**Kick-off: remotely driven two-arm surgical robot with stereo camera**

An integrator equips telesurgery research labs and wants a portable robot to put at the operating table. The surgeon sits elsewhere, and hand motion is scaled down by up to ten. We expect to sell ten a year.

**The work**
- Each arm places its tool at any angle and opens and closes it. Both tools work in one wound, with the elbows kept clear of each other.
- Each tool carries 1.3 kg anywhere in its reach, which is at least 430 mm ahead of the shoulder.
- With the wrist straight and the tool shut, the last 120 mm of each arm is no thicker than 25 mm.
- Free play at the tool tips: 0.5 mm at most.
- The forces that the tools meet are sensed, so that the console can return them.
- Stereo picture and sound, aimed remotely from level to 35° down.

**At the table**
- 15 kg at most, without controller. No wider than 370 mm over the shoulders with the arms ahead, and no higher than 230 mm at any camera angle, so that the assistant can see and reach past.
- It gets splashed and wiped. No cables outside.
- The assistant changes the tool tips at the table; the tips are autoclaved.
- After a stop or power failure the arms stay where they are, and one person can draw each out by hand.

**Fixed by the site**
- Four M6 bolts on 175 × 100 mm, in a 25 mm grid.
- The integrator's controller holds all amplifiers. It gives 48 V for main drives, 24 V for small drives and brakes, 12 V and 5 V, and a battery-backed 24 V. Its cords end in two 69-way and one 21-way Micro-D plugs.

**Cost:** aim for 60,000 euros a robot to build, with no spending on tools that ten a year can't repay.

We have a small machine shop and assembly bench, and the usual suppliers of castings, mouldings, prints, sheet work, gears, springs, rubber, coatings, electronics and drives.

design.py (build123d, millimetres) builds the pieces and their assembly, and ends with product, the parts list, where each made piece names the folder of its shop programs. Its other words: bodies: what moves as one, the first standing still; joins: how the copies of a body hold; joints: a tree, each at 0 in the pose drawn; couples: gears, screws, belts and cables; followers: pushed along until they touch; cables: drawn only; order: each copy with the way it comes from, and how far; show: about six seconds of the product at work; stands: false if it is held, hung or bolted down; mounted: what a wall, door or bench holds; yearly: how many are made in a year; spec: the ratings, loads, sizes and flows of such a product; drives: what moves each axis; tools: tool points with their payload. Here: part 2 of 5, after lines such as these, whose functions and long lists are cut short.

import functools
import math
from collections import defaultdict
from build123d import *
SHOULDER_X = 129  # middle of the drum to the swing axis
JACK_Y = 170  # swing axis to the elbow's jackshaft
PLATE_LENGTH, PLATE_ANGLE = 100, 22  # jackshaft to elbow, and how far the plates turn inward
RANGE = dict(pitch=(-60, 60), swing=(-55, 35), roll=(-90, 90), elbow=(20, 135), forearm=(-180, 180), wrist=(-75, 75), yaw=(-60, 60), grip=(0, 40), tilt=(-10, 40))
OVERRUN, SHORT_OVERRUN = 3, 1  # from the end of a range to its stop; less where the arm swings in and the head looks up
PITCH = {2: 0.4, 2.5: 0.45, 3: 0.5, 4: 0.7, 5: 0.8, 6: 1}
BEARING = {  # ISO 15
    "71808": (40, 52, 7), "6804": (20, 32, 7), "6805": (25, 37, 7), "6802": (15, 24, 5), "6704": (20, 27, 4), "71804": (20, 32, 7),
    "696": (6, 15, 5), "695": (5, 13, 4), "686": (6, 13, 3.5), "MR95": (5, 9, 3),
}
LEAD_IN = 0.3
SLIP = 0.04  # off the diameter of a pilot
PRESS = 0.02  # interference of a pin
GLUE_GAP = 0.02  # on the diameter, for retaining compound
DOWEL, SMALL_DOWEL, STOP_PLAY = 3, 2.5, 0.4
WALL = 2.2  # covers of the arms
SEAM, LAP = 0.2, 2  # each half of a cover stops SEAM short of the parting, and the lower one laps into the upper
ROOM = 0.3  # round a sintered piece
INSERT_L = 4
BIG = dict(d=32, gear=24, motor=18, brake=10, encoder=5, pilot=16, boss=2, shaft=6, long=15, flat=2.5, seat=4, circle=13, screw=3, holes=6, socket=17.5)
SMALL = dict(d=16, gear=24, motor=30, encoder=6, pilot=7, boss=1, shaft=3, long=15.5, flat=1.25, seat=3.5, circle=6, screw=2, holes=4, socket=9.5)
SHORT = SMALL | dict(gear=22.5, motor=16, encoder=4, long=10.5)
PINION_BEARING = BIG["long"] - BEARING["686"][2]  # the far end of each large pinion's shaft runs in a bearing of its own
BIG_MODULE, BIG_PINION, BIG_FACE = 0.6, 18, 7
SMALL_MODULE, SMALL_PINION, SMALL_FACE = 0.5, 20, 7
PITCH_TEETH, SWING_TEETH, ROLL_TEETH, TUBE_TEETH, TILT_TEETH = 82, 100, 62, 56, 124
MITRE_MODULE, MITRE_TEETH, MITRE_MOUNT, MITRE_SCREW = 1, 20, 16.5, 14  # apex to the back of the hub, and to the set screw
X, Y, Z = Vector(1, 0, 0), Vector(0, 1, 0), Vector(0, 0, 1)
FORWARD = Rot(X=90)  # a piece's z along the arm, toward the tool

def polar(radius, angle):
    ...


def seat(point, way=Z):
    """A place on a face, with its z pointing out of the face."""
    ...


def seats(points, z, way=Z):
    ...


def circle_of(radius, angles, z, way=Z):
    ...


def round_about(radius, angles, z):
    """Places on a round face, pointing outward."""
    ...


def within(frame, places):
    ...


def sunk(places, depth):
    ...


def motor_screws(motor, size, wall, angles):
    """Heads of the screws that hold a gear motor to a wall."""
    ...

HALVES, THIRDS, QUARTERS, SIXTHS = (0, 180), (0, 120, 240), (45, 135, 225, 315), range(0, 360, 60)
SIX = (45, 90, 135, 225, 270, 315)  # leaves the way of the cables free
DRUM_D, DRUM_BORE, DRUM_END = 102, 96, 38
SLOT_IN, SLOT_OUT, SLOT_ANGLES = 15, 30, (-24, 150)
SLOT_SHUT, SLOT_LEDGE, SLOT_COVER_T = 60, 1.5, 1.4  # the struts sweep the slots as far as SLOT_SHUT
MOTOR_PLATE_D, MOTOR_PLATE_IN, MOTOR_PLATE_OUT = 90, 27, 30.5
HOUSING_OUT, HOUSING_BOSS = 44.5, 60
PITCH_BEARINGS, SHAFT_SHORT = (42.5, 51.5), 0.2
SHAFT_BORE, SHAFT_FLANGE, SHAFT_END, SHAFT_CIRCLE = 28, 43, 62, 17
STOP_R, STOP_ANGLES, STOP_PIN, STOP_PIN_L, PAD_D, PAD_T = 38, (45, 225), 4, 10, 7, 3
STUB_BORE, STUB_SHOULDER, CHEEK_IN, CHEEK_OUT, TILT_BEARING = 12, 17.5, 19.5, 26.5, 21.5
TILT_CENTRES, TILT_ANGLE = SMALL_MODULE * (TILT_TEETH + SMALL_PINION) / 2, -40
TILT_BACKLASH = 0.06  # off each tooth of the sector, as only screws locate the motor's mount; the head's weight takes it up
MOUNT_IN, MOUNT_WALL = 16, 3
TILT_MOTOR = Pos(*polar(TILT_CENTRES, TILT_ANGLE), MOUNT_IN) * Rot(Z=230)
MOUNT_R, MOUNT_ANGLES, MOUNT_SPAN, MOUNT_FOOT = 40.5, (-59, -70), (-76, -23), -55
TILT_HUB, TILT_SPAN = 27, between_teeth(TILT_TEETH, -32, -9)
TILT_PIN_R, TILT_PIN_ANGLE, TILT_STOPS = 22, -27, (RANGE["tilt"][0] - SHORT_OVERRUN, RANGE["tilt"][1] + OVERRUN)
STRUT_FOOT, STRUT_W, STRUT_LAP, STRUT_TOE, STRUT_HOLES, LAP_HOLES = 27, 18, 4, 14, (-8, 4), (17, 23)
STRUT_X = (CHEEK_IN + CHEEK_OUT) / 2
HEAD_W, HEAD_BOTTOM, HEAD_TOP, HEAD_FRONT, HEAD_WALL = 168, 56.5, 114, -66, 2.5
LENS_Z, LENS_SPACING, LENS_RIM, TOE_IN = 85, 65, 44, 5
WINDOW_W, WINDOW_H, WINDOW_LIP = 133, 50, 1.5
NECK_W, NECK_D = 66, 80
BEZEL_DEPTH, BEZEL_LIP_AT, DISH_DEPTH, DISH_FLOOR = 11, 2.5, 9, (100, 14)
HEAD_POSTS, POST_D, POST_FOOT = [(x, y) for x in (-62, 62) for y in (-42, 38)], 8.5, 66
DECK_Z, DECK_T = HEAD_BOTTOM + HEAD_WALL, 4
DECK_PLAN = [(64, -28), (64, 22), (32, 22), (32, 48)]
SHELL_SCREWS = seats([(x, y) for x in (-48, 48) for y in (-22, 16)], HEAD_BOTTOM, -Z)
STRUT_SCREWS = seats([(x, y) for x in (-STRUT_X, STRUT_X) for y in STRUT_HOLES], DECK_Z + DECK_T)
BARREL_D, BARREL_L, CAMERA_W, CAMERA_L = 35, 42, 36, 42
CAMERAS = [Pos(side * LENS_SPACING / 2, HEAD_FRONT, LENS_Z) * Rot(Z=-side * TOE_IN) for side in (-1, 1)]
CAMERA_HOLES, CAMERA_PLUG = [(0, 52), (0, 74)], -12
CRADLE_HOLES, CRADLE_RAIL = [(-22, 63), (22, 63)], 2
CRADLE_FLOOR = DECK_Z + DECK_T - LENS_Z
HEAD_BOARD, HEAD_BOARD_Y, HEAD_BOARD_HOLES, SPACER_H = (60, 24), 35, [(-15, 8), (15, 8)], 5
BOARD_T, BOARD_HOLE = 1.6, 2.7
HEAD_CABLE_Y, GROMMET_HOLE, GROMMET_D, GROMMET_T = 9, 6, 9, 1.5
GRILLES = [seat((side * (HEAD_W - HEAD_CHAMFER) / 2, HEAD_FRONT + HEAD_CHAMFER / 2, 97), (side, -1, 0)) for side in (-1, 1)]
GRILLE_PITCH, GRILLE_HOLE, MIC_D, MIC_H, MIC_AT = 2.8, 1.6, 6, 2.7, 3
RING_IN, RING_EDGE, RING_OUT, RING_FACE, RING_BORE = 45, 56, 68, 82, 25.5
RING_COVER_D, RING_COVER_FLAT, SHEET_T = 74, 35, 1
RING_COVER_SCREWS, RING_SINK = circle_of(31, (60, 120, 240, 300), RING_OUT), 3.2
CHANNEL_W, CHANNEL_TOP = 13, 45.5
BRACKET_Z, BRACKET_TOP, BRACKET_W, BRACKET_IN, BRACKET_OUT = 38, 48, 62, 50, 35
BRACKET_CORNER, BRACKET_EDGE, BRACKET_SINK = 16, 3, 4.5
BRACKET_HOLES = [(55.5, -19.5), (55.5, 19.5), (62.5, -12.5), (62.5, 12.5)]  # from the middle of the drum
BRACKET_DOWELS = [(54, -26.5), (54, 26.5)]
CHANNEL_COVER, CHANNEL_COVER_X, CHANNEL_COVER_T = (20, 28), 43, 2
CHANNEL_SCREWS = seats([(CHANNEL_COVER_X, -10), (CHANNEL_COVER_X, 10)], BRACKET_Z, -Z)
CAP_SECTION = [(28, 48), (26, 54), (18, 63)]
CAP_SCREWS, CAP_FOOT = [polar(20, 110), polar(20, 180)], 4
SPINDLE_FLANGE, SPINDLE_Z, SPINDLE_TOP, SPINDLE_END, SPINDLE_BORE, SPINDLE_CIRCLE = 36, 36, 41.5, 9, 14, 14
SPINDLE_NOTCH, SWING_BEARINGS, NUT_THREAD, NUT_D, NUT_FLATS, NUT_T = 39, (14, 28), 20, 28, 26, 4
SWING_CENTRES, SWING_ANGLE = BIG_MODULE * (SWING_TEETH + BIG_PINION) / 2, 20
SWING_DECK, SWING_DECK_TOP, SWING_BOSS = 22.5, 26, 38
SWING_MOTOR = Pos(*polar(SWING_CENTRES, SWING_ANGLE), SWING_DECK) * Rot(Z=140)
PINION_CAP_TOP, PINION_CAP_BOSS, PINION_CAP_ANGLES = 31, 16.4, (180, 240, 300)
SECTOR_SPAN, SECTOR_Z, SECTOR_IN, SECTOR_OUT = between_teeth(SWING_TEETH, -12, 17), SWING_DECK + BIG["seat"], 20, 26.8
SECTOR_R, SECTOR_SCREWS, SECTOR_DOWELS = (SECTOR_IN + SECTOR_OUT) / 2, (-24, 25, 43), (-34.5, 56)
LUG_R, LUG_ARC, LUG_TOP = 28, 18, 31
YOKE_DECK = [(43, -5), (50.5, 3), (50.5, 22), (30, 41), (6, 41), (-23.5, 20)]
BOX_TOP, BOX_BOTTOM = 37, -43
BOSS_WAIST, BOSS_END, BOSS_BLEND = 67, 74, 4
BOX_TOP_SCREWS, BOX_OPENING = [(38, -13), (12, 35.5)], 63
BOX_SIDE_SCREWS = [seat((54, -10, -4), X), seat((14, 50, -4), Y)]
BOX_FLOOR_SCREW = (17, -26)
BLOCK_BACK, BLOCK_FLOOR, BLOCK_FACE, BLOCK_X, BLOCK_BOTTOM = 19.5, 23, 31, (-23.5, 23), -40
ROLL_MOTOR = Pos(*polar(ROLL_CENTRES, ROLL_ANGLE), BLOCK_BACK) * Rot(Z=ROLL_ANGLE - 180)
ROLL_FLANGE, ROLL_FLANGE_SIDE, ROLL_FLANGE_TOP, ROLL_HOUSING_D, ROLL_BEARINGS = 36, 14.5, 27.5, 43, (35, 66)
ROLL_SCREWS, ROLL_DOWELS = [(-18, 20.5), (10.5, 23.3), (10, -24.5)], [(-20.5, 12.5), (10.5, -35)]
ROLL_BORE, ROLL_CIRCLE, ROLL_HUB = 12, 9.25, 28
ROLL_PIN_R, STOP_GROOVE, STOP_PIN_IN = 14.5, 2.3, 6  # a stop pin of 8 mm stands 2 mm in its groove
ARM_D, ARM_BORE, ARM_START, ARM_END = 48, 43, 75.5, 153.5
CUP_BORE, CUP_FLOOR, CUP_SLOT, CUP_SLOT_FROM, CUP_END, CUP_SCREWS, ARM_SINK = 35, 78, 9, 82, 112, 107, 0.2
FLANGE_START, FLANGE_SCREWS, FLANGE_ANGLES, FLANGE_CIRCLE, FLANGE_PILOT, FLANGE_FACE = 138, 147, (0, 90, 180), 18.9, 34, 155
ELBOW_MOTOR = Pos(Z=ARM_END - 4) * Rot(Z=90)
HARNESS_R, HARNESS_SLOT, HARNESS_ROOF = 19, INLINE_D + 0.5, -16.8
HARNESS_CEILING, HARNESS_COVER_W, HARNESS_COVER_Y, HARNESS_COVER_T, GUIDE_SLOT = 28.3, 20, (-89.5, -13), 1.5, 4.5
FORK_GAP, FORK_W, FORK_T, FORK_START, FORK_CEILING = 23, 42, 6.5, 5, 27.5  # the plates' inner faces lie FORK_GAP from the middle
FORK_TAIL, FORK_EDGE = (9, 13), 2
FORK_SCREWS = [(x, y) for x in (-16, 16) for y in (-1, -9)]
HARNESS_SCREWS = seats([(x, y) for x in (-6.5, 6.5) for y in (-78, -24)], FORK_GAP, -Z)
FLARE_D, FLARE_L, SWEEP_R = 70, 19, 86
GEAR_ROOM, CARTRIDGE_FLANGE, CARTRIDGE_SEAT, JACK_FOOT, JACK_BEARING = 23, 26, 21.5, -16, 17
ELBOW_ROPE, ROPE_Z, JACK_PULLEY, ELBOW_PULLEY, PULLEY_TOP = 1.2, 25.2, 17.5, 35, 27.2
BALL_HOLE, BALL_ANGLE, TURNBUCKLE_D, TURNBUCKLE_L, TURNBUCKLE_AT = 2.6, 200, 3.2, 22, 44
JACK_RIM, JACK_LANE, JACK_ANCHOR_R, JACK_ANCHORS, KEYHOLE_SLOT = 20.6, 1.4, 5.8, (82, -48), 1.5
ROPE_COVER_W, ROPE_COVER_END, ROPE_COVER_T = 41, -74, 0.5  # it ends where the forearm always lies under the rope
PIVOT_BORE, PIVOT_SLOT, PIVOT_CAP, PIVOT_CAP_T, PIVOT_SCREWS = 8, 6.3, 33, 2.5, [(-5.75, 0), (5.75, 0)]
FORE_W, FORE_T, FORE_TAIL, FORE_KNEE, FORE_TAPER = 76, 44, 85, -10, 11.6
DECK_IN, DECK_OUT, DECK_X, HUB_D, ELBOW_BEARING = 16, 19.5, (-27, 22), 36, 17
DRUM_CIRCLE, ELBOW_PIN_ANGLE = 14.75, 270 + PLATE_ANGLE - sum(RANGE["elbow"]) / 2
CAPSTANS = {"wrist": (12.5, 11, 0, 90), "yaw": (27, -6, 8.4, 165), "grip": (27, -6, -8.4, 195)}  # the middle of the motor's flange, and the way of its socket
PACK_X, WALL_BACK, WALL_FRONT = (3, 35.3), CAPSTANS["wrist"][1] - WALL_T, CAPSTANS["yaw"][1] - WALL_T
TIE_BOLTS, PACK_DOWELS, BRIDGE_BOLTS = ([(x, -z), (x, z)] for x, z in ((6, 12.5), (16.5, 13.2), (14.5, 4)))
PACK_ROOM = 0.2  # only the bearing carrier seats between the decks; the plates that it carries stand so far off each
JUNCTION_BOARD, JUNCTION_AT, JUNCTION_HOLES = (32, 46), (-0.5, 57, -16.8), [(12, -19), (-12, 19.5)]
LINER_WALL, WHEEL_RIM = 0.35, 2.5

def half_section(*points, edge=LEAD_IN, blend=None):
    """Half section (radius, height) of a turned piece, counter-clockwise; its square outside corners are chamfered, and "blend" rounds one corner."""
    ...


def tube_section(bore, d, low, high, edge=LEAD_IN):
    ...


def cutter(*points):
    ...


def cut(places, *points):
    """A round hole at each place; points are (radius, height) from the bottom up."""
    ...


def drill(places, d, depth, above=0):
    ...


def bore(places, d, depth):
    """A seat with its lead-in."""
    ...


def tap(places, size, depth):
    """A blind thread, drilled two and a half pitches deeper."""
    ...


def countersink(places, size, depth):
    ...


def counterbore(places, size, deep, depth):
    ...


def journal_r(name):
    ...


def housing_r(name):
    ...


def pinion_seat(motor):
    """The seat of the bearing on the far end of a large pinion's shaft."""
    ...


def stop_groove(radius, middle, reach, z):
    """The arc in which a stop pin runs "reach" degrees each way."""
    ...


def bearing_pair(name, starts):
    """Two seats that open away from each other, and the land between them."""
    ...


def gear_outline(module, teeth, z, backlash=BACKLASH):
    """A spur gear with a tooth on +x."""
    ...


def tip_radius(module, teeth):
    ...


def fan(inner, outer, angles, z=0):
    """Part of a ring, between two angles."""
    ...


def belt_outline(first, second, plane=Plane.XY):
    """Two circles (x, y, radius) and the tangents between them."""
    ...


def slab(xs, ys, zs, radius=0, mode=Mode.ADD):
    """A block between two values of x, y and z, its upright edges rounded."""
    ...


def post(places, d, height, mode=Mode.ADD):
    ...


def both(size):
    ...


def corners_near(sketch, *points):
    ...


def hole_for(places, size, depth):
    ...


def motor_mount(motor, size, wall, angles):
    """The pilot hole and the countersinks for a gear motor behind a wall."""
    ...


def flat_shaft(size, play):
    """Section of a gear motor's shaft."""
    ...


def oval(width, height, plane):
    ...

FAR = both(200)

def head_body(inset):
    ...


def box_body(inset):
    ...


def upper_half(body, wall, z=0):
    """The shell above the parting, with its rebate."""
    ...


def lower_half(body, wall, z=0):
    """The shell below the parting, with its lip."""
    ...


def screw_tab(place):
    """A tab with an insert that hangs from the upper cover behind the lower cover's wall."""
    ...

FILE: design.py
def make_slot_cover():
    """Lies on the ledges of a slot and shuts it below the neck, once the strut's screws are in."""
    half = (SLOT_OUT - SLOT_IN) / 2 - SEAM
    with BuildPart() as cover:
        extrude(fan(DRUM_D / 2 - SLOT_COVER_T, DRUM_D / 2 - SEAM, (SLOT_SHUT, SLOT_ANGLES[1] - 0.3)), half, both=True)
    return cover.part


def make_shoulder_shaft():
    """Wheel and ring are screwed to its two ends. It ends short of the inner bearing's face, so that the wheel's hub clamps both inner rings on their spacer"""
    journal, start, flange = journal_r("71808"), PITCH_BEARINGS[0] + SHAFT_SHORT, PITCH_BEARINGS[1] + BEARING["71808"][2]
    pilot = (SHAFT_FLANGE - SLIP) / 2
    with BuildPart() as shaft:
        revolve(half_section((SHAFT_BORE / 2, start), (journal, start), (journal, flange), (pilot, flange), (pilot, SHAFT_END), (SHAFT_BORE / 2, SHAFT_END)), Axis.Z)
        drill(circle_of(SHAFT_CIRCLE, SIX, SHAFT_END), 3 - PITCH[3], SHAFT_END - start)
        drill(circle_of(SHAFT_CIRCLE, SIX, SHAFT_END) + circle_of(SHAFT_CIRCLE, SIX, start, -Z), 3, 8.5)
    return shaft.part


def make_bearing_spacer():
    """Ground as wide as the housing's land, so that the matched pair, back to back, gets the 150 N of preload that is ground into it"""
    d, _, width = BEARING["71808"]
    return make_sleeve(d + 0.1, SHAFT_FLANGE, PITCH_BEARINGS[0] + width, PITCH_BEARINGS[1])


def bolted_wheel(teeth, start, bearing, hub, spigot, circle, angles):
    """A spur wheel on the end of a hollow shaft; its hub clamps the inner ring that begins at "bearing"."""
    with BuildPart() as wheel:
        extrude(gear_outline(BIG_MODULE, teeth, start), BIG_FACE, dir=Z)
        revolve(half_section((0, start), (hub / 2, start), (hub / 2, bearing), ((spigot - SLIP) / 2, bearing), ((spigot - SLIP) / 2, bearing + 2), (0, bearing + 2)), Axis.Z)
        bore([seat((0, 0, start), -Z)], spigot - WHEEL_RIM, bearing + 2 - start)
        countersink(circle_of(circle, angles, start, -Z), 3, bearing - start)
    return wheel.part


PITCH_WHEEL, ROLL_WHEEL = MOTOR_PLATE_IN + BIG["seat"], BLOCK_BACK + BIG["seat"]


def make_pitch_wheel():
    return bolted_wheel(PITCH_TEETH, PITCH_WHEEL, PITCH_BEARINGS[0], SHAFT_FLANGE, SHAFT_BORE, SHAFT_CIRCLE, SIX)


def pinion(size, module, teeth, face):
    with BuildPart() as gear:
        extrude(gear_outline(module, teeth, size["seat"]), face, dir=Z)
        extrude(flat_shaft(size, 0), size["seat"] + face, mode=Mode.SUBTRACT)
    return gear.part


def make_large_pinion():
    return pinion(BIG, BIG_MODULE, BIG_PINION, BIG_FACE)


def make_small_pinion():
    return pinion(SMALL, SMALL_MODULE, SMALL_PINION, SMALL_FACE)


def tilt_lever(plan, front):
    """A lever on a tilt bearing, with two threads in its front face for a strut."""
    extrude(plan, CHEEK_OUT - CHEEK_IN, dir=Z)
    bore([seat((0, 0, CHEEK_OUT))], 2 * housing_r("6802"), BEARING["6802"][2])
    drill([seat((0, 0, CHEEK_OUT))], BEARING["6802"][1] - 3, CHEEK_OUT - CHEEK_IN)
    tap([seat((x, front * STRUT_W / 2, STRUT_X), front * Y) for x in LAP_HOLES], 3, 7)


def lever_plan(sector):
    root = math.sqrt(TILT_HUB**2 - STRUT_W**2) / 2
    with BuildSketch(Plane.XY.offset(CHEEK_IN)) as plan:
        Circle(TILT_HUB / 2)
        Rectangle(STRUT_FOOT, STRUT_W, align=(Align.MIN, Align.CENTER))
        corners = [(root, STRUT_W / 2), (root, -STRUT_W / 2)]
        if sector:
            add(gear_outline(SMALL_MODULE, TILT_TEETH, 0, TILT_BACKLASH) & fan(TILT_HUB / 4, TILT_CENTRES, TILT_SPAN))
            Polygon((0, 0), (STRUT_FOOT, STRUT_FOOT * math.tan(math.radians(TILT_SPAN[1]))), (STRUT_FOOT, 0), align=None)
            corners[1] = polar(TILT_HUB / 2, TILT_SPAN[0])
        fillet(corners_near(plan, *corners), 3.2)
    return plan.sketch


def make_tilt_sector():
    """The ends of its slot stop the head on a pin in the motor plate"""
    up, down = TILT_STOPS
    with BuildPart() as sector:
        tilt_lever(lever_plan(True), 1)
        extrude(stop_groove(TILT_PIN_R, TILT_PIN_ANGLE - (up + down) / 2, (down - up) / 2, CHEEK_IN), CHEEK_OUT - CHEEK_IN, dir=Z, mode=Mode.SUBTRACT)
    return sector.part


def make_tilt_arm():
    with BuildPart() as arm:
        tilt_lever(lever_plan(False), -1)
    return arm.part


def make_tilt_mount():
    outer = MOUNT_R + 4
    with BuildPart() as mount:
        extrude(fan(2 * TILT_CENTRES - outer, outer, MOUNT_SPAN, MOUNT_IN), MOUNT_WALL, dir=Z)
        extrude(fan(MOUNT_R - 4, outer, (MOUNT_SPAN[0], MOUNT_FOOT), MOUNT_IN), MOTOR_PLATE_IN - MOUNT_IN, dir=Z)
        motor_mount(TILT_MOTOR, SHORT, MOUNT_WALL, HALVES)
        tap(circle_of(MOUNT_R, MOUNT_ANGLES, MOTOR_PLATE_IN), 3, 7.5)
    return mount.part


# ---------------------------------------------------------------- head
LAP_SCREWS = [seat((0, -STRUT_W / 2 - STRUT_LAP, z), -Y) for z in LAP_HOLES]
WINDOW = Plane((0, HEAD_FRONT, LENS_Z), x_dir=X, z_dir=-Y)
BOARD_SCREWS = seats([(x, y + HEAD_BOARD_Y) for x, y in HEAD_BOARD_HOLES], DECK_Z + DECK_T)
CAMERA_SCREWS, CRADLE_SCREWS = seats(CAMERA_HOLES, CRADLE_FLOOR, -Z), seats(CRADLE_HOLES, -CAMERA_W / 2)


def make_head_strut():
    """Reaches through a slot of the drum; its screws are driven through the same slot."""
    half = (CHEEK_OUT - CHEEK_IN) / 2
    with BuildPart() as strut:
        slab(both(half), (-STRUT_W / 2 - STRUT_LAP, STRUT_W / 2), (STRUT_TOE, DECK_Z))
        slab(FAR, (-STRUT_W / 2, STRUT_W), (0, STRUT_FOOT), mode=Mode.SUBTRACT)
        hole_for(LAP_SCREWS, 3, STRUT_LAP)
        tap(seats([(0, y) for y in STRUT_HOLES], DECK_Z), 3, 9)
    return strut.part


def make_camera_plate():
    with BuildPart() as plate:
        with BuildSketch(Plane.XY.offset(DECK_Z)) as plan:
            Polygon(*DECK_PLAN, *[(-x, y) for x, y in reversed(DECK_PLAN)], align=None)
            fillet(plan.vertices(), 5)
        extrude(amount=DECK_T)
        countersink(STRUT_SCREWS, 3, DECK_T)
        drill(sunk(SHELL_SCREWS, HEAD_WALL), 3, DECK_T)
        for camera in CAMERAS:
            drill(sunk(within(camera, CRADLE_SCREWS), -CAMERA_W / 2 - CRADLE_FLOOR), 3, DECK_T)
        drill(BOARD_SCREWS, 2.5, DECK_T)
        drill([seat((0, HEAD_CABLE_Y, DECK_Z + DECK_T))], GROMMET_HOLE, DECK_T)
        drill([seat((0, HEAD_CABLE_Y, DECK_Z + DECK_T))], GROMMET_D + 2, DECK_T - GROMMET_T)
    return plate.part


def make_camera_cradle():
    half, thick = CAMERA_W / 2, -CAMERA_W / 2 - CRADLE_FLOOR
    length = (CAMERA_HOLES[0][1] - 6, CAMERA_HOLES[1][1] + 6)
    with BuildPart() as cradle:
        slab(both(CRADLE_HOLES[1][0] + 4), length, (CRADLE_FLOOR, -half), 3)
        for side in (-1, 1):
            slab((side * (half + 0.05), side * (half + 1.05)), length, (-half, CRADLE_RAIL - half))
        countersink(CAMERA_SCREWS, 3, thick)
        hole_for(CRADLE_SCREWS, 3, thick)
    return cradle.part


def window(low, high):
    """The frame of the lens window between two heights, with the groove for the bezel's lip."""
    with BuildPart() as frame:
        extrude(oval(WINDOW_W + 5, WINDOW_H + 5, WINDOW.offset(-1)), -BEZEL_LIP_AT - WINDOW_LIP - 0.5)
        slab(FAR, FAR, (low, high), mode=Mode.INTERSECT)
    add(frame.part)
    extrude(oval(WINDOW_W + 2 * SEAM, WINDOW_H + 2 * SEAM, WINDOW), -BEZEL_DEPTH, mode=Mode.SUBTRACT)
    extrude(oval(WINDOW_W + WINDOW_LIP * 2, WINDOW_H + WINDOW_LIP * 2, WINDOW.offset(SEAM - BEZEL_LIP_AT)), -WINDOW_LIP - 2 * SEAM, mode=Mode.SUBTRACT)


def make_lower_head_shell():
    with BuildPart() as shell:
        lower_half(head_body, HEAD_WALL, LENS_Z)
        window(0, LENS_Z - SEAM)
        with BuildPart():  # the neck, which rides over the drum
            slab(both(NECK_W / 2), both(NECK_D / 2), (0, HEAD_BOTTOM), 3)
            slab(both(NECK_W / 2 - HEAD_WALL), both(NECK_D / 2 - HEAD_WALL), FAR, 1, Mode.SUBTRACT)
            Cylinder(DRUM_D / 2 + 0.7, HEAD_W, rotation=(0, 90, 0), mode=Mode.SUBTRACT)
        for x in both(STRUT_X):
            half = (CHEEK_OUT - CHEEK_IN) / 2 + ROOM
            slab((x - half, x + half), (-STRUT_W / 2 - STRUT_LAP - ROOM, STRUT_W / 2 + ROOM), (HEAD_BOTTOM, DECK_Z), mode=Mode.SUBTRACT)
        drill([seat((0, HEAD_CABLE_Y, DECK_Z))], GROMMET_D + 2, HEAD_WALL)
        countersink(SHELL_SCREWS, 3, HEAD_WALL)
        for camera in CAMERAS:  # room for the tips of the cradles' screws
            drill(within(camera, seats(CRADLE_HOLES, DECK_Z - LENS_Z)), 5, 1)
        post(seats(HEAD_POSTS, DECK_Z - 1), POST_D + 1, POST_FOOT - DECK_Z + 1)
        counterbore(seats(HEAD_POSTS, HEAD_BOTTOM, -Z), 3, POST_FOOT - 4 - HEAD_BOTTOM, POST_FOOT - HEAD_BOTTOM)
    return shell.part


def make_upper_head_shell():
    with BuildPart() as shell:
        upper_half(head_body, HEAD_WALL, LENS_Z)
        window(LENS_Z + LAP + SEAM, HEAD_TOP)
        post(seats(HEAD_POSTS, POST_FOOT), POST_D, HEAD_TOP - 1 - POST_FOOT)
        drill(seats(HEAD_POSTS, POST_FOOT, -Z), 4, INSERT_L)
        drill(seats(HEAD_POSTS, POST_FOOT, -Z), 3.4, 2 * INSERT_L)
        post(sunk(GRILLES, MIC_AT + MIC_H), MIC_D + 3, MIC_AT + MIC_H - 1.5)
        drill(sunk(GRILLES, MIC_AT), MIC_D + 0.5, MIC_H)
        drill(sunk(GRILLES, HEAD_WALL), MIC_D - 1.5, MIC_AT)
        for grille in GRILLES:
            with Locations(Location(Plane(grille.position, x_dir=Z, z_dir=grille.z_axis.direction))):
                with GridLocations(GRILLE_PITCH, GRILLE_PITCH, 5, 3):
                    Cylinder(GRILLE_HOLE / 2, 2 * HEAD_WALL + 0.6, mode=Mode.SUBTRACT)
    return shell.part


def make_bezel():
    """A dished oval with a hood round each lens."""
    lenses = [camera * seat((0, 0, 0), -Y) for camera in CAMERAS]
    with BuildPart() as bezel:
        extrude(oval(WINDOW_W, WINDOW_H, WINDOW), -BEZEL_DEPTH)
        extrude(oval(WINDOW_W + 2 * (WINDOW_LIP - SEAM), WINDOW_H + 2 * (WINDOW_LIP - SEAM), WINDOW.offset(-BEZEL_LIP_AT)), -WINDOW_LIP)
        rim, floor = (WINDOW_W - 3, WINDOW_H - 3), DISH_FLOOR
        waist = [a + 0.3 * (b - a) for a, b in zip(rim, floor)]
        loft([oval(*rim, WINDOW), oval(*waist, WINDOW.offset(-0.55 * DISH_DEPTH)), oval(*floor, WINDOW.offset(-DISH_DEPTH))], mode=Mode.SUBTRACT)
        with Locations(*lenses):
            add(cutter((LENS_RIM / 2, 2.2 - BEZEL_DEPTH), (LENS_RIM / 2, -0.5), (LENS_RIM / 2 - 0.5, 0)))
        cut(lenses, (BARREL_D / 2 + ROOM, -2 * BEZEL_DEPTH), (BARREL_D / 2 + ROOM, -2), (BARREL_D / 2 + 2.3, 0), (BARREL_D / 2 + 2.3, 3))
    return bezel.part


def bare_board(size, holes):
    with BuildPart() as board:
        slab(both(size[0] / 2), both(size[1] / 2), (0, BOARD_T))
        drill(seats(holes, BOARD_T), BOARD_HOLE, BOARD_T)
    return board.part


def make_head_board():
    return bare_board(HEAD_BOARD, HEAD_BOARD_HOLES)


# ---------------------------------------------------------------- shoulder
RING_SCREWS = circle_of(SHAFT_CIRCLE, SIX, RING_OUT)
BRACKET_SCREWS = seats([(SHOULDER_X - out, y) for out, y in BRACKET_HOLES], BRACKET_TOP)
BRACKET_PINS = seats([(SHOULDER_X - out, y) for out, y in BRACKET_DOWELS], BRACKET_Z, -Z)
SECTOR_PINS = circle_of(SECTOR_R, SECTOR_DOWELS, BRACKET_Z)


def make_shoulder_ring():
    """Turns with the shoulder. The stop pins run in its two grooves, and the cables rise in its face."""
    cup, floor, reach = HOUSING_BOSS / 2 + 0.5, PITCH_BEARINGS[1] + BEARING["71808"][2] + 0.5, RANGE["pitch"][1] + OVERRUN
    with BuildPart() as ring:
        revolve(half_section(
            (cup, RING_IN), (DRUM_D / 2, RING_IN), (DRUM_D / 2, RING_EDGE), (RING_FACE / 2, RING_OUT), (RING_BORE / 2, RING_OUT),
            (RING_BORE / 2, SHAFT_END), (SHAFT_FLANGE / 2, SHAFT_END), (SHAFT_FLANGE / 2, floor), (cup, floor), blend=((DRUM_D / 2, RING_EDGE), 6),
        ), Axis.Z)
        slab((BRACKET_Z, DRUM_D), FAR, (BRACKET_IN, RING_OUT), mode=Mode.SUBTRACT)
        slab((0, DRUM_D), both(CHANNEL_W / 2), (SHAFT_END, RING_OUT), mode=Mode.SUBTRACT)
        with BuildSketch(Plane.XY.offset(RING_IN)):
            for angle in STOP_ANGLES:
                SlotArc(Edge.make_three_point_arc(*(polar(STOP_R, angle + turn) for turn in (-reach, 0, reach))), PAD_D + 1)
        extrude(amount=PAD_T + 0.5, mode=Mode.SUBTRACT)
        counterbore(RING_SCREWS, 3, RING_SINK, RING_OUT - SHAFT_END)
        tap(RING_COVER_SCREWS, 2.5, 5)
        tap([seat((BRACKET_Z, y, out), X) for out, y in BRACKET_HOLES], 4, 9.5)
        drill([seat((BRACKET_Z, y, out), X) for out, y in BRACKET_DOWELS], DOWEL - PRESS, 4.5)
    return ring.part


def make_ring_cover():
    with BuildPart() as cover:
        post([seat((0, 0, RING_OUT))], RING_COVER_D, SHEET_T)
        slab((RING_COVER_FLAT, DRUM_D), FAR, FAR, mode=Mode.SUBTRACT)
        hole_for(sunk(RING_COVER_SCREWS, -SHEET_T), 2.5, SHEET_T)
    return cover.part


def channel_cover_block(play, mode):
    length, width = CHANNEL_COVER[0] / 2 - play, CHANNEL_COVER[1] / 2 - play
    slab((CHANNEL_COVER_X - length, CHANNEL_COVER_X + length), both(width), (BRACKET_Z, BRACKET_Z + CHANNEL_COVER_T), 3.5 - play, mode)


def make_shoulder_plate():
    """Reaches from the ring over the shoulder box and carries the swing spindle. Its underside is"""
    thick = BRACKET_TOP - BRACKET_Z
    with BuildPart() as plate:
        with BuildSketch(Plane.XY.offset(BRACKET_Z)) as plan:
            with Locations((-BRACKET_OUT, 0)):
                Rectangle(BRACKET_OUT + SHOULDER_X - BRACKET_IN - 0.1, BRACKET_W, align=(Align.MIN, Align.CENTER))
            fillet(plan.vertices().group_by(Axis.X)[0], BRACKET_CORNER)
        extrude(amount=thick)
        fillet(plate.edges().group_by(Axis.Z)[-1].sort_by(Axis.X)[:-1], BRACKET_EDGE)
        bore([seat((0, 0, BRACKET_Z), -Z)], SPINDLE_FLANGE, SPINDLE_TOP - BRACKET_Z)
        slab((-4, SHOULDER_X - SHAFT_END), both(CHANNEL_W / 2), (BRACKET_Z, CHANNEL_TOP), 3.5, Mode.SUBTRACT)
        channel_cover_block(0, Mode.SUBTRACT)
        tap(sunk(CHANNEL_SCREWS, CHANNEL_COVER_T), 2.5, 4.7)
        countersink(circle_of(SPINDLE_CIRCLE, SIX, BRACKET_TOP) + circle_of(SECTOR_R, SECTOR_SCREWS, BRACKET_TOP), 3, thick)
        drill(circle_of(SECTOR_R, SECTOR_DOWELS, BRACKET_Z, -Z), DOWEL - PRESS, 5)
        drill(seats(CAP_SCREWS, BRACKET_TOP), 3, thick)
        counterbore(BRACKET_SCREWS, 4, BRACKET_SINK, thick)
        drill(BRACKET_PINS, DOWEL + PRESS, 4.5)
    return plate.part


def make_channel_cover():
    with BuildPart() as cover:
        channel_cover_block(ROOM, Mode.ADD)
        countersink(CHANNEL_SCREWS, 2.5, CHANNEL_COVER_T)
    return cover.part


def make_shoulder_cap():
    (foot, low), (waist, middle), (crown, top) = CAP_SECTION
    with BuildPart() as cap:
        revolve(half_section((0, low), *CAP_SECTION, (0, top), edge=0), Axis.Z)
        fillet([edge for edge in cap.edges().filter_by(GeomType.CIRCLE) if edge.arc_center.Z > low], 4)
        with BuildPart(mode=Mode.SUBTRACT):
            revolve(half_section((0, low), (foot - 2.5, low), (waist - 2.5, middle - 1), (crown - 1.5, top - 2.5), (0, top - 2.5), edge=0), Axis.Z)
            post(seats(CAP_SCREWS, low), 9, top - low, Mode.SUBTRACT)
        counterbore(seats(CAP_SCREWS, top), 3, top - low - CAP_FOOT, top - low)
    return cap.part


def make_swing_spindle():
    """Hangs from the shoulder plate; its end has a thread M20 x 1"""
    journal, shoulder = journal_r("6804"), SWING_BEARINGS[1] + BEARING["6804"][2]
    core, relief, flange = NUT_THREAD / 2 - 0.7, SWING_BEARINGS[0] - 1, (SPINDLE_FLANGE - SLIP) / 2
    with BuildPart() as spindle:
        revolve(half_section(
            (SPINDLE_BORE / 2, SPINDLE_END), (core, SPINDLE_END), (NUT_THREAD / 2, SPINDLE_END + 0.7), (NUT_THREAD / 2, relief), (core, relief), (core, relief + 2),
            (journal, relief + 2), (journal, shoulder), (core + 2.2, shoulder), (core + 2.2, SPINDLE_Z), (flange, SPINDLE_Z), (flange, SPINDLE_TOP), (SPINDLE_BORE / 2, SPINDLE_TOP),
        ), Axis.Z)
        slab((0, SPINDLE_FLANGE), both(CHANNEL_W / 2 - 0.5), (SPINDLE_NOTCH, SPINDLE_TOP), mode=Mode.SUBTRACT)
        drill(circle_of(SPINDLE_CIRCLE, SIX, SPINDLE_TOP), 3, SPINDLE_TOP - SPINDLE_Z)
    return spindle.part


def make_lock_nut():
    """Turned up until the swing bearings have no play"""
    thread, top = NUT_THREAD / 2, SWING_BEARINGS[0]
    with BuildPart() as nut:
        revolve(half_section((thread, top - NUT_T), (NUT_D / 2, top - NUT_T), (NUT_D / 2, top - 0.5), (thread + 1.75, top - 0.5), (thread + 1.75, top), (thread, top), edge=0), Axis.Z)
        slab(FAR, both(NUT_FLATS / 2), FAR, mode=Mode.INTERSECT)
    return nut.part


def make_swing_sector():
    """Fast to the shoulder plate; the swing pinion walks round it"""
    with BuildPart() as sector:
        extrude(gear_outline(BIG_MODULE, SWING_TEETH, SECTOR_Z) & fan(SECTOR_IN, SWING_CENTRES, SECTOR_SPAN, SECTOR_Z), BIG_FACE, dir=Z)
        extrude(fan(SECTOR_IN, SECTOR_OUT, SECTOR_SPAN, SECTOR_Z), BRACKET_Z - SECTOR_Z, dir=Z)
        tap(circle_of(SECTOR_R, SECTOR_SCREWS, BRACKET_Z), 3, 7)
        drill(SECTOR_PINS, DOWEL + PRESS, 4.5)
    return sector.part


PINION_CAP_SCREWS = circle_of(BIG["circle"], PINION_CAP_ANGLES, PINION_CAP_TOP - SWING_DECK)


def make_pinion_cap():
    """Stands in the swing motor's pilot hole and holds the bearing on the end of its shaft; the sector's teeth run under its lip"""
    deck, flange, pilot = SWING_DECK_TOP - SWING_DECK, PINION_CAP_TOP - SWING_DECK, (BIG["pilot"] - SLIP) / 2
    top, swing_axis = seat((0, 0, BIG["long"])), SWING_MOTOR.inverse() * Pos(Z=SWING_DECK)
    with BuildPart() as cap:
        add(cutter((pilot, BIG["boss"] + 0.2), (pilot, deck), (BIG["d"] / 2, deck), (BIG["d"] / 2, flange), (PINION_CAP_BOSS / 2, flange), (PINION_CAP_BOSS / 2, BIG["long"])))
        drill([top], 2 * tip_radius(BIG_MODULE, BIG_PINION) + 0.4, BIG["long"])
        bore([top], 2 * housing_r("686"), BEARING["686"][2])
        post([swing_axis], 2 * tip_radius(BIG_MODULE, SWING_TEETH) + 1.2, PINION_BEARING, Mode.SUBTRACT)
        hole_for(PINION_CAP_SCREWS, 3, flange - deck)
    return cap.part

ROLL_MOTOR_SCREWS = motor_screws(ROLL_MOTOR, BIG, ROLL_FLANGE - BLOCK_BACK, THIRDS[1:])  # the two that pass through the roll housing too
LUG_FACES = SECTOR_SPAN[0] - RANGE["swing"][1] - SHORT_OVERRUN, SECTOR_SPAN[1] - RANGE["swing"][0] + OVERRUN  # the sector's ends stop against them
LUGS = (LUG_FACES[0] - LUG_ARC, LUG_FACES[0]), (LUG_FACES[1], LUG_FACES[1] + LUG_ARC)
LUG_CORNERS = [polar(SWING_BOSS / 2, angle) for lug in LUGS for angle in lug]


def make_shoulder_yoke():
    """Swings on the spindle, and carries the swing motor, the roll motor and the roll housing"""
    left, right = BLOCK_X
    back, deep = -BLOCK_BACK, BLOCK_FACE - BLOCK_FLOOR
    top = SWING_BEARINGS[1] + BEARING["6804"][2]
    with BuildPart() as yoke:
        slab(BLOCK_X, (-BLOCK_FACE, back), (BLOCK_BOTTOM, SWING_DECK_TOP))
        with BuildSketch(Plane.XY.offset(SWING_DECK)) as deck:
            corner = (YOKE_DECK[0][0], back)
            Polygon((left, back), corner, *YOKE_DECK, align=None)
            fillet(corners_near(deck, corner, *YOKE_DECK), 5.5)
        extrude(amount=SWING_DECK_TOP - SWING_DECK)
        with BuildSketch(Plane.XY.offset(SWING_BEARINGS[0])):
            Circle(SWING_BOSS / 2)
            tangents = [polar(SWING_BOSS / 2, math.degrees(math.atan2(back, x) + side * math.acos(SWING_BOSS / 2 / math.hypot(x, back)))) for x, side in ((right, 1), (left, -1))]
            Polygon((left, back), (right, back), *tangents, align=None)
        extrude(amount=SWING_DECK - SWING_BEARINGS[0])
        post([seat((0, 0, SWING_DECK_TOP))], SWING_BOSS, top - SWING_DECK_TOP)
        with BuildSketch(Plane.XY.offset(SWING_DECK_TOP)) as lugs:
            Circle(SWING_BOSS / 2)
            add([fan(SWING_BOSS / 4, LUG_R, lug) for lug in LUGS])
            fillet(corners_near(lugs, *LUG_CORNERS), 1.6)
        extrude(amount=LUG_TOP - SWING_DECK_TOP)
        bearing_pair("6804", SWING_BEARINGS)
        motor_mount(SWING_MOTOR, BIG, SWING_DECK_TOP - SWING_DECK, THIRDS[:2])
        hole_for(motor_screws(SWING_MOTOR, BIG, SWING_DECK_TOP - SWING_DECK, PINION_CAP_ANGLES), 3, SWING_DECK_TOP - SWING_DECK)
        drill(seats(BOX_TOP_SCREWS, SWING_DECK_TOP), 3, SWING_DECK_TOP - SWING_DECK)
        tap([seat((*BOX_FLOOR_SCREW, BLOCK_BOTTOM), -Z)], 3, 6)
        drill([FORWARD * seat((0, 0, BLOCK_FACE))], 2 * tip_radius(BIG_MODULE, ROLL_TEETH) + 1.6, deep)
        drill([FORWARD * ROLL_MOTOR * Pos(Z=BLOCK_FACE - BLOCK_BACK)], BIG["pilot"], BLOCK_FACE - BLOCK_BACK)
        drill([FORWARD * seat((0, 0, BLOCK_FLOOR))], ROLL_BORE, BLOCK_FLOOR - BLOCK_BACK)
        extrude(FORWARD * stop_groove(ROLL_PIN_R, 90, RANGE["roll"][1] + OVERRUN, BLOCK_FLOOR), STOP_GROOVE, dir=Y, mode=Mode.SUBTRACT)
        countersink(motor_screws(FORWARD * ROLL_MOTOR, BIG, BLOCK_FLOOR - BLOCK_BACK, THIRDS[:1]), 3, BLOCK_FLOOR - BLOCK_BACK)
        hole_for(sunk(within(FORWARD, ROLL_MOTOR_SCREWS), ROLL_FLANGE - BLOCK_FACE), 3, BLOCK_FACE - BLOCK_BACK)
        tap(within(FORWARD, seats(ROLL_SCREWS, BLOCK_FACE)), 3, 7)
        drill(within(FORWARD, seats(ROLL_DOWELS, BLOCK_FACE)), DOWEL - PRESS, 4.5)
    return yoke.part


def make_roll_housing():
    thick, end = ROLL_FLANGE - BLOCK_FACE, ROLL_BEARINGS[1] + BEARING["6805"][2]
    with BuildPart() as housing:
        with BuildSketch(Plane.XY.offset(BLOCK_FACE)) as flange:
            with Locations((BLOCK_X[0], BLOCK_BOTTOM)):
                RectangleRounded(ROLL_FLANGE_SIDE - BLOCK_X[0], ROLL_FLANGE_TOP - BLOCK_BOTTOM, 3, align=(Align.MIN, Align.MIN))
            Circle(ROLL_HOUSING_D / 2)
            meet = math.sqrt(ROLL_HOUSING_D**2 / 4 - ROLL_FLANGE_SIDE**2)
            fillet(corners_near(flange, (ROLL_FLANGE_SIDE, meet), (ROLL_FLANGE_SIDE, -meet)), 4.2)
        extrude(amount=thick)
        post([seat((0, 0, ROLL_FLANGE))], ROLL_HOUSING_D - 0.5, end - ROLL_FLANGE)
        bearing_pair("6805", ROLL_BEARINGS)
        drill([seat((0, 0, BLOCK_FACE), -Z)], BEARING["6805"][1] + 2 * LEAD_IN, ROLL_BEARINGS[0] - BLOCK_FACE)
        pinion_seat(ROLL_MOTOR)
        countersink(seats(ROLL_SCREWS, ROLL_FLANGE) + ROLL_MOTOR_SCREWS, 3, thick)
        drill(seats(ROLL_DOWELS, ROLL_FLANGE), DOWEL + PRESS, thick)
    return housing.part


def make_roll_spindle():
    """Its cup carries the upper arm tube; two slots let the cables and the elbow motor's socket by"""
    journal, start, shoulder = journal_r("6805"), ROLL_BEARINGS[0], ROLL_BEARINGS[1] + BEARING["6805"][2]
    cup, collar = (ARM_BORE - SLIP) / 2, ARM_START - 1
    with BuildPart() as spindle:
        revolve(half_section(
            (ROLL_BORE / 2, start), (journal, start), (journal, shoulder), (ROLL_HUB / 2, shoulder), (ROLL_HUB / 2, collar), (cup + 0.6, collar), (cup + 0.6, ARM_START), (cup, ARM_START),
            (cup, CUP_END), (CUP_BORE / 2, CUP_END), (CUP_BORE / 2, CUP_FLOOR), (ROLL_BORE / 2 + 2, CUP_FLOOR), (ROLL_BORE / 2, CUP_FLOOR - 2),
        ), Axis.Z)
        with BuildSketch(Plane.XZ):
            with Locations((0, CUP_END)):
                SlotOverall(2 * (CUP_END - CUP_SLOT_FROM), CUP_SLOT, rotation=90)
        extrude(amount=ARM_D, both=True, mode=Mode.SUBTRACT)
        drill(round_about(ARM_BORE / 2, QUARTERS, CUP_SCREWS), 2.5, ARM_BORE / 4)
        tap(circle_of(ROLL_CIRCLE, SIXTHS, start, -Z), 3, 9.5)
    return spindle.part


ROLL_PIN = seat((0, ROLL_PIN_R, ROLL_WHEEL), -Z)


def make_roll_wheel():
    """The pin in its back stops the roll in a groove of the yoke"""
    with BuildPart() as wheel:
        add(bolted_wheel(ROLL_TEETH, ROLL_WHEEL, ROLL_BEARINGS[0], ROLL_HUB, ROLL_BORE, ROLL_CIRCLE, SIXTHS))
        drill([ROLL_PIN], DOWEL + GLUE_GAP, STOP_PIN_IN - ROLL_WHEEL + BLOCK_FLOOR)
    return wheel.part


def boss_bore():
    drill([FORWARD * seat((0, 0, BOSS_END + 1))], ROLL_HOUSING_D + 1, BOSS_END - BLOCK_FACE + 5)


def make_upper_box_cover():
    with BuildPart() as cover:
        upper_half(box_body, WALL)
        boss_bore()
        post(seats(BOX_TOP_SCREWS, SWING_DECK_TOP), 8, BOX_TOP - 1 - SWING_DECK_TOP)
        drill([seat((0, 0, BOX_TOP))], BOX_OPENING, WALL)
        drill([SWING_MOTOR * seat((0, 0, BOX_TOP - SWING_DECK))], PINION_CAP_BOSS + 2, WALL)
        countersink(seats(BOX_TOP_SCREWS, BOX_TOP), 3, BOX_TOP - SWING_DECK_TOP)
        for place in BOX_SIDE_SCREWS:
            screw_tab(place)
    return cover.part


def make_lower_box_cover():
    with BuildPart() as cover:
        lower_half(box_body, WALL)
        boss_bore()
        post([seat((*BOX_FLOOR_SCREW, BOX_BOTTOM + 1))], 10, BLOCK_BOTTOM - BOX_BOTTOM - 1)
        countersink([seat((*BOX_FLOOR_SCREW, BOX_BOTTOM), -Z)], 3, BLOCK_BOTTOM - BOX_BOTTOM)
        countersink(BOX_SIDE_SCREWS, 2.5, WALL)
    return cover.part


# ---------------------------------------------------------------- upper arm and elbow
ARM_SCREWS = round_about(ARM_D / 2 - ARM_SINK, QUARTERS, CUP_SCREWS), round_about(ARM_D / 2 - ARM_SINK, FLANGE_ANGLES, FLANGE_SCREWS)
JACK = Pos(Y=-JACK_Y) * Rot(Z=PLATE_ANGLE)  # the jackshaft's place on the upper arm, with -y toward the elbow
ELBOW = Pos(Y=-PLATE_LENGTH)
FORK_TOP, JACK_POCKET = FORK_GAP + FORK_T, JACK_RIM + 1.6
DRUM_SCREWS = circle_of(DRUM_CIRCLE, QUARTERS, PULLEY_TOP)
ELBOW_PIN = seat((*polar(DRUM_CIRCLE, ELBOW_PIN_ANGLE), -FORE_T / 2), -Z)
JACK_KEYHOLES = [  # the ball, the mouth of its slot, and their floor
    (polar(JACK_ANCHOR_R, angle), polar(JACK_RIM / 2 + 1, angle + lean), ROPE_Z - JACK_LANE * lane) for angle, lean, lane in zip(JACK_ANCHORS, (-35, 35), (1, 0.5))
]


def make_upper_arm_tube():
    with BuildPart() as tube:
        revolve(tube_section(ARM_BORE, ARM_D, ARM_START, ARM_END), Axis.Z)
        countersink(ARM_SCREWS[0] + ARM_SCREWS[1], 2.5, ARM_D - ARM_BORE)
    return tube.part


def make_motor_flange():
    """Holds the elbow motor in the end of the tube"""
    face, pocket, outside, pilot = ELBOW_MOTOR.position.Z, BIG["d"] / 2 + 0.1, (ARM_BORE - SLIP) / 2, (FLANGE_PILOT - SLIP) / 2
    with BuildPart() as flange:
        revolve(half_section((0, face), (pocket, face), (pocket, FLANGE_START), (outside, FLANGE_START), (outside, ARM_END), (pilot, ARM_END), (pilot, FLANGE_FACE), (0, FLANGE_FACE)), Axis.Z)
        motor_mount(ELBOW_MOTOR, BIG, FLANGE_FACE - face, THIRDS)
        hole_for(circle_of(FLANGE_CIRCLE, QUARTERS, ARM_END), 2.5, ARM_END - FLANGE_START)
        drill(round_about(ARM_BORE / 2, FLANGE_ANGLES, FLANGE_SCREWS), 2.5, ARM_BORE / 2 - pocket + 0.5)
        slab(both(HARNESS_SLOT / 2), (-ARM_D, 1 - pocket), (FLANGE_START, FLANGE_FACE), mode=Mode.SUBTRACT)
    return flange.part


def flare():
    with BuildPart() as blank:
        revolve(half_section(
            (GEAR_ROOM / 2, FLANGE_FACE + 0.2), (FLANGE_PILOT / 2, FLANGE_FACE + 0.2), (FLANGE_PILOT / 2, ARM_END), (ARM_D / 2, ARM_END), (FLARE_D / 2, ARM_END + FLARE_L),
            (FLARE_D / 2, JACK_Y + 24), (0, JACK_Y + 24), (0, JACK_Y), (GEAR_ROOM / 2, JACK_Y),
        ), Axis.Z)
    return blank.part


def make_elbow_block():
    """Flares from the tube to the two elbow plates and houses the mitre gears."""
    floor = JACK_FOOT + BEARING["696"][2]
    with BuildPart() as block:
        add(FORWARD * flare())
        with BuildSketch() as plan:
            with Locations(JACK):
                Rectangle(FORK_W, PLATE_LENGTH)
            with Locations((0, -JACK_Y)):
                Polygon((0, 0), (ARM_D / 2 + 0.5, -10), (ARM_D / 2 + 0.5, 30), (0, 30), align=None)
            fillet(corners_near(plan, (ARM_D / 2, -JACK_Y - 4)), 10)
            with Locations(JACK * ELBOW):
                Circle(SWEEP_R, mode=Mode.SUBTRACT)
        extrude(amount=FORK_GAP, both=True, mode=Mode.INTERSECT)
        top = JACK * seat((0, 0, FORK_GAP))
        cut([top], (GEAR_ROOM / 2, floor - FORK_GAP), (GEAR_ROOM / 2, CARTRIDGE_SEAT - FORK_GAP), (CARTRIDGE_FLANGE / 2, CARTRIDGE_SEAT - FORK_GAP), (CARTRIDGE_FLANGE / 2, 0))
        bore([JACK * seat((0, 0, floor))], 2 * housing_r("696"), BEARING["696"][2])
        drill([JACK * seat((0, 0, JACK_FOOT))], BEARING["696"][1] - 3, FORK_GAP + JACK_FOOT)
        extrude(belt_outline((0, 5 - ARM_END, HARNESS_SLOT / 2), (0, -JACK_Y, HARNESS_SLOT / 2), Plane.XY.offset(HARNESS_ROOF)), FORK_GAP, dir=-Z, mode=Mode.SUBTRACT)
        tap(within(JACK, seats(FORK_SCREWS, FORK_GAP) + seats(FORK_SCREWS, -FORK_GAP, -Z)), 2.5, 6.5)
        tap(within(FORWARD, circle_of(FLANGE_CIRCLE, QUARTERS, ARM_END, -Z)), 2.5, 5.2)
    return block.part


def make_cartridge():
    """Holds the jackshaft's upper bearing; the elbow plate traps its flange"""
    seat_r, body, top = housing_r("696"), (GEAR_ROOM - SLIP) / 2, JACK_BEARING + BEARING["696"][2]
    flange = CARTRIDGE_FLANGE / 2 - 0.1
    with BuildPart() as cartridge:
        revolve(half_section(
            (seat_r, JACK_BEARING), (body, JACK_BEARING), (body, CARTRIDGE_SEAT), (flange, CARTRIDGE_SEAT), (flange, FORK_GAP), (seat_r - 1.5, FORK_GAP), (seat_r - 1.5, top), (seat_r, top),
        ), Axis.Z)
    return cartridge.part


def rope_groove(pitch_d, rope, z, width, rim):
    revolve(tube_section(pitch_d - rope, 2 * rim + 1, z - width / 2, z + width / 2, 0), Axis.Z, mode=Mode.SUBTRACT)


def make_jackshaft():
    """Each end of the elbow rope has a lane of its own on the drum, takes three quarters of a turn at most, and ends in a ball that is sunk in a keyhole"""
    shaft, shoulder, rim = (BIG["shaft"] - GLUE_GAP) / 2, JACK_BEARING + BEARING["696"][2], JACK_RIM / 2
    with BuildPart() as jack:
        revolve(half_section((0, JACK_FOOT), (shaft, JACK_FOOT), (shaft, shoulder), (4, shoulder), (4, FORK_GAP + 0.3), (rim, FORK_GAP + 0.3), (rim, PULLEY_TOP), (0, PULLEY_TOP)), Axis.Z)
        rope_groove(JACK_PULLEY, ELBOW_ROPE, ROPE_Z, 2 * JACK_LANE, rim)
        for ball, mouth, floor in JACK_KEYHOLES:
            drill([seat((*ball, PULLEY_TOP))], BALL_HOLE, PULLEY_TOP - floor)
            extrude(belt_outline((*ball, KEYHOLE_SLOT / 2), (*mouth, KEYHOLE_SLOT / 2), Plane.XY.offset(floor)), PULLEY_TOP - floor, dir=Z, mode=Mode.SUBTRACT)
        slab((BIG["flat"], rim), FAR, (MITRE_SCREW - 2, MITRE_SCREW + 2), mode=Mode.SUBTRACT)
    return jack.part


def make_elbow_drum():
    """Fast to the forearm, under the elbow plate; the ball on the middle of the rope sits in the cross hole"""
    rim = (ELBOW_PULLEY + ELBOW_ROPE) / 2 + 0.2
    with BuildPart() as drum:
        revolve(tube_section(BEARING["6802"][1] - 3, 2 * rim, FORE_T / 2, PULLEY_TOP), Axis.Z)
        rope_groove(ELBOW_PULLEY, ELBOW_ROPE, ROPE_Z, ELBOW_ROPE + 0.2, rim)
        drill(round_about(rim, [BALL_ANGLE], ROPE_Z), BALL_HOLE, 4)
        countersink(DRUM_SCREWS, 2.5, PULLEY_TOP - FORE_T / 2)
    return drum.part


def fork_plate():
    """Both plates are alike outside. The stub slips into an elbow bearing."""
    half, stub = FORK_W / 2, (BEARING["6802"][0] - 0.01) / 2
    with BuildSketch(Plane.XY.offset(FORK_GAP)) as plan:
        side = [(half, -PLATE_LENGTH), (half, FORK_START), FORK_TAIL]
        Polygon(*side, *[(-x, y) for x, y in reversed(side)], align=None)
        fillet(plan.vertices().filter_by_position(Axis.Y, 0, PLATE_LENGTH), 4)
        with Locations(ELBOW):
            Circle(half)
    plate = extrude(plan.sketch, FORK_T)
    fillet(plate.edges().group_by(Axis.Z)[-1], FORK_EDGE)
    with Locations(ELBOW):
        add(cutter((stub - LEAD_IN, ELBOW_BEARING), (stub, ELBOW_BEARING + LEAD_IN), (stub, FORE_T / 2), (STUB_SHOULDER / 2, FORE_T / 2), (STUB_SHOULDER / 2, FORK_GAP)))
    countersink(seats(FORK_SCREWS, FORK_TOP), 2.5, FORK_T)
    tap(within(ELBOW, seats(PIVOT_SCREWS, FORK_TOP)), 2, 4.5)


def make_elbow_plate():
    """The rope runs in its pocket. With the elbow at 110 degrees the turnbuckle lies open between the plates, and is set there before the rope cover is stuck on"""
    with BuildPart() as plate:
        fork_plate()
        with BuildSketch(Plane.XY.offset(FORK_GAP)):
            add(belt_outline((0, 0, JACK_POCKET / 2), (0, -PLATE_LENGTH, ELBOW_PULLEY / 2 + 2)))
            with Locations(ELBOW):
                Circle(STUB_SHOULDER / 2, mode=Mode.SUBTRACT)
        extrude(amount=FORK_CEILING - FORK_GAP, mode=Mode.SUBTRACT)
    return plate.part


def make_rope_cover():
    """Stuck under the elbow plate, over the rope's pocket; it is peeled off and replaced when the rope is set again"""
    with BuildPart() as cover:
        with BuildSketch(Plane.XY.offset(FORK_GAP - ROPE_COVER_T)) as plan:
            with Locations(ELBOW):
                Circle(SWEEP_R - ROOM)
            with Locations((0, ROPE_COVER_END)):
                Rectangle(ROPE_COVER_W, PLATE_LENGTH, align=(Align.CENTER, Align.MIN), mode=Mode.INTERSECT)
            fillet(plan.vertices(), 2)
        extrude(amount=ROPE_COVER_T)
    return cover.part


def harness_cover_block(play, mode):
    far, near = HARNESS_COVER_Y
    slab(both(HARNESS_COVER_W / 2 - play), (far + play, near - play), (FORK_GAP, FORK_GAP + HARNESS_COVER_T), 3.5 - play, mode)


def make_harness_plate():
    """The harness runs in its covered groove and up its stub; the elbow's stop pin runs in the groove round the stub"""
    low, high = RANGE["elbow"]
    with BuildPart() as plate:
        fork_plate()
        drill([seat((0, 0, HARNESS_CEILING))], JACK_POCKET, HARNESS_CEILING)
        drill([ELBOW * seat((0, 0, HARNESS_CEILING))], PIVOT_BORE, HARNESS_CEILING)
        slab(both(PIVOT_SLOT / 2), (-PLATE_LENGTH, 0), (0, HARNESS_CEILING), mode=Mode.SUBTRACT)
        harness_cover_block(0, Mode.SUBTRACT)
        tap(sunk(HARNESS_SCREWS, HARNESS_COVER_T), 2, 3.1)
        extrude(ELBOW * stop_groove(DRUM_CIRCLE, 270, (high - low) / 2 + OVERRUN, FORK_GAP), STOP_GROOVE, dir=Z, mode=Mode.SUBTRACT)
    return plate.part


def make_harness_cover():
    """Lies flush in the harness plate, and shuts the harness in wherever the forearm's tail sweeps"""
    with BuildPart() as cover:
        harness_cover_block(SEAM, Mode.ADD)
        countersink(HARNESS_SCREWS, 2, HARNESS_COVER_T)
    return cover.part


def make_harness_guide():
    """Lines the stub in which the harness twists"""
    with BuildPart() as guide:
        with BuildSketch(Plane.XY.offset(HARNESS_CEILING)):
            Circle(PIVOT_BORE / 2 - 0.1)
            Rectangle(PIVOT_SLOT - 0.2, PIVOT_BORE / 2 + 2.5, align=(Align.CENTER, Align.MIN))
            with Locations((0, PIVOT_BORE - GUIDE_SLOT / 2)):
                SlotOverall(2 * PIVOT_BORE, GUIDE_SLOT, rotation=90, mode=Mode.SUBTRACT)
        extrude(amount=DECK_IN - HARNESS_CEILING)
    return guide.part


def make_pivot_cap():
    rim = PIVOT_CAP / 2
    with BuildPart() as cap:
        revolve(half_section((0, 0), (rim, 0), (rim, 0.8), (rim - 5, PIVOT_CAP_T), (0, PIVOT_CAP_T), edge=0, blend=((rim - 5, PIVOT_CAP_T), 14)), Axis.Z)
        countersink(seats(PIVOT_SCREWS, PIVOT_CAP_T), 2, PIVOT_CAP_T)
    return cap.part


# ---------------------------------------------------------------- forearm
def on_both_faces(points, z):
    return seats(points, z) + seats(points, -z, -Z)


JUNCTION = Pos(JUNCTION_AT)
PACK_HALF, PACK_PLATE_HALF = DECK_IN - SLIP / 2, DECK_IN - PACK_ROOM
PACK_BOLTS = [seat((x, CAPSTANS["wrist"][1], z), Y) for x, z in TIE_BOLTS]
PACK_PINS = [seat((x, WALL_FRONT, z), Y) for x, z in PACK_DOWELS]
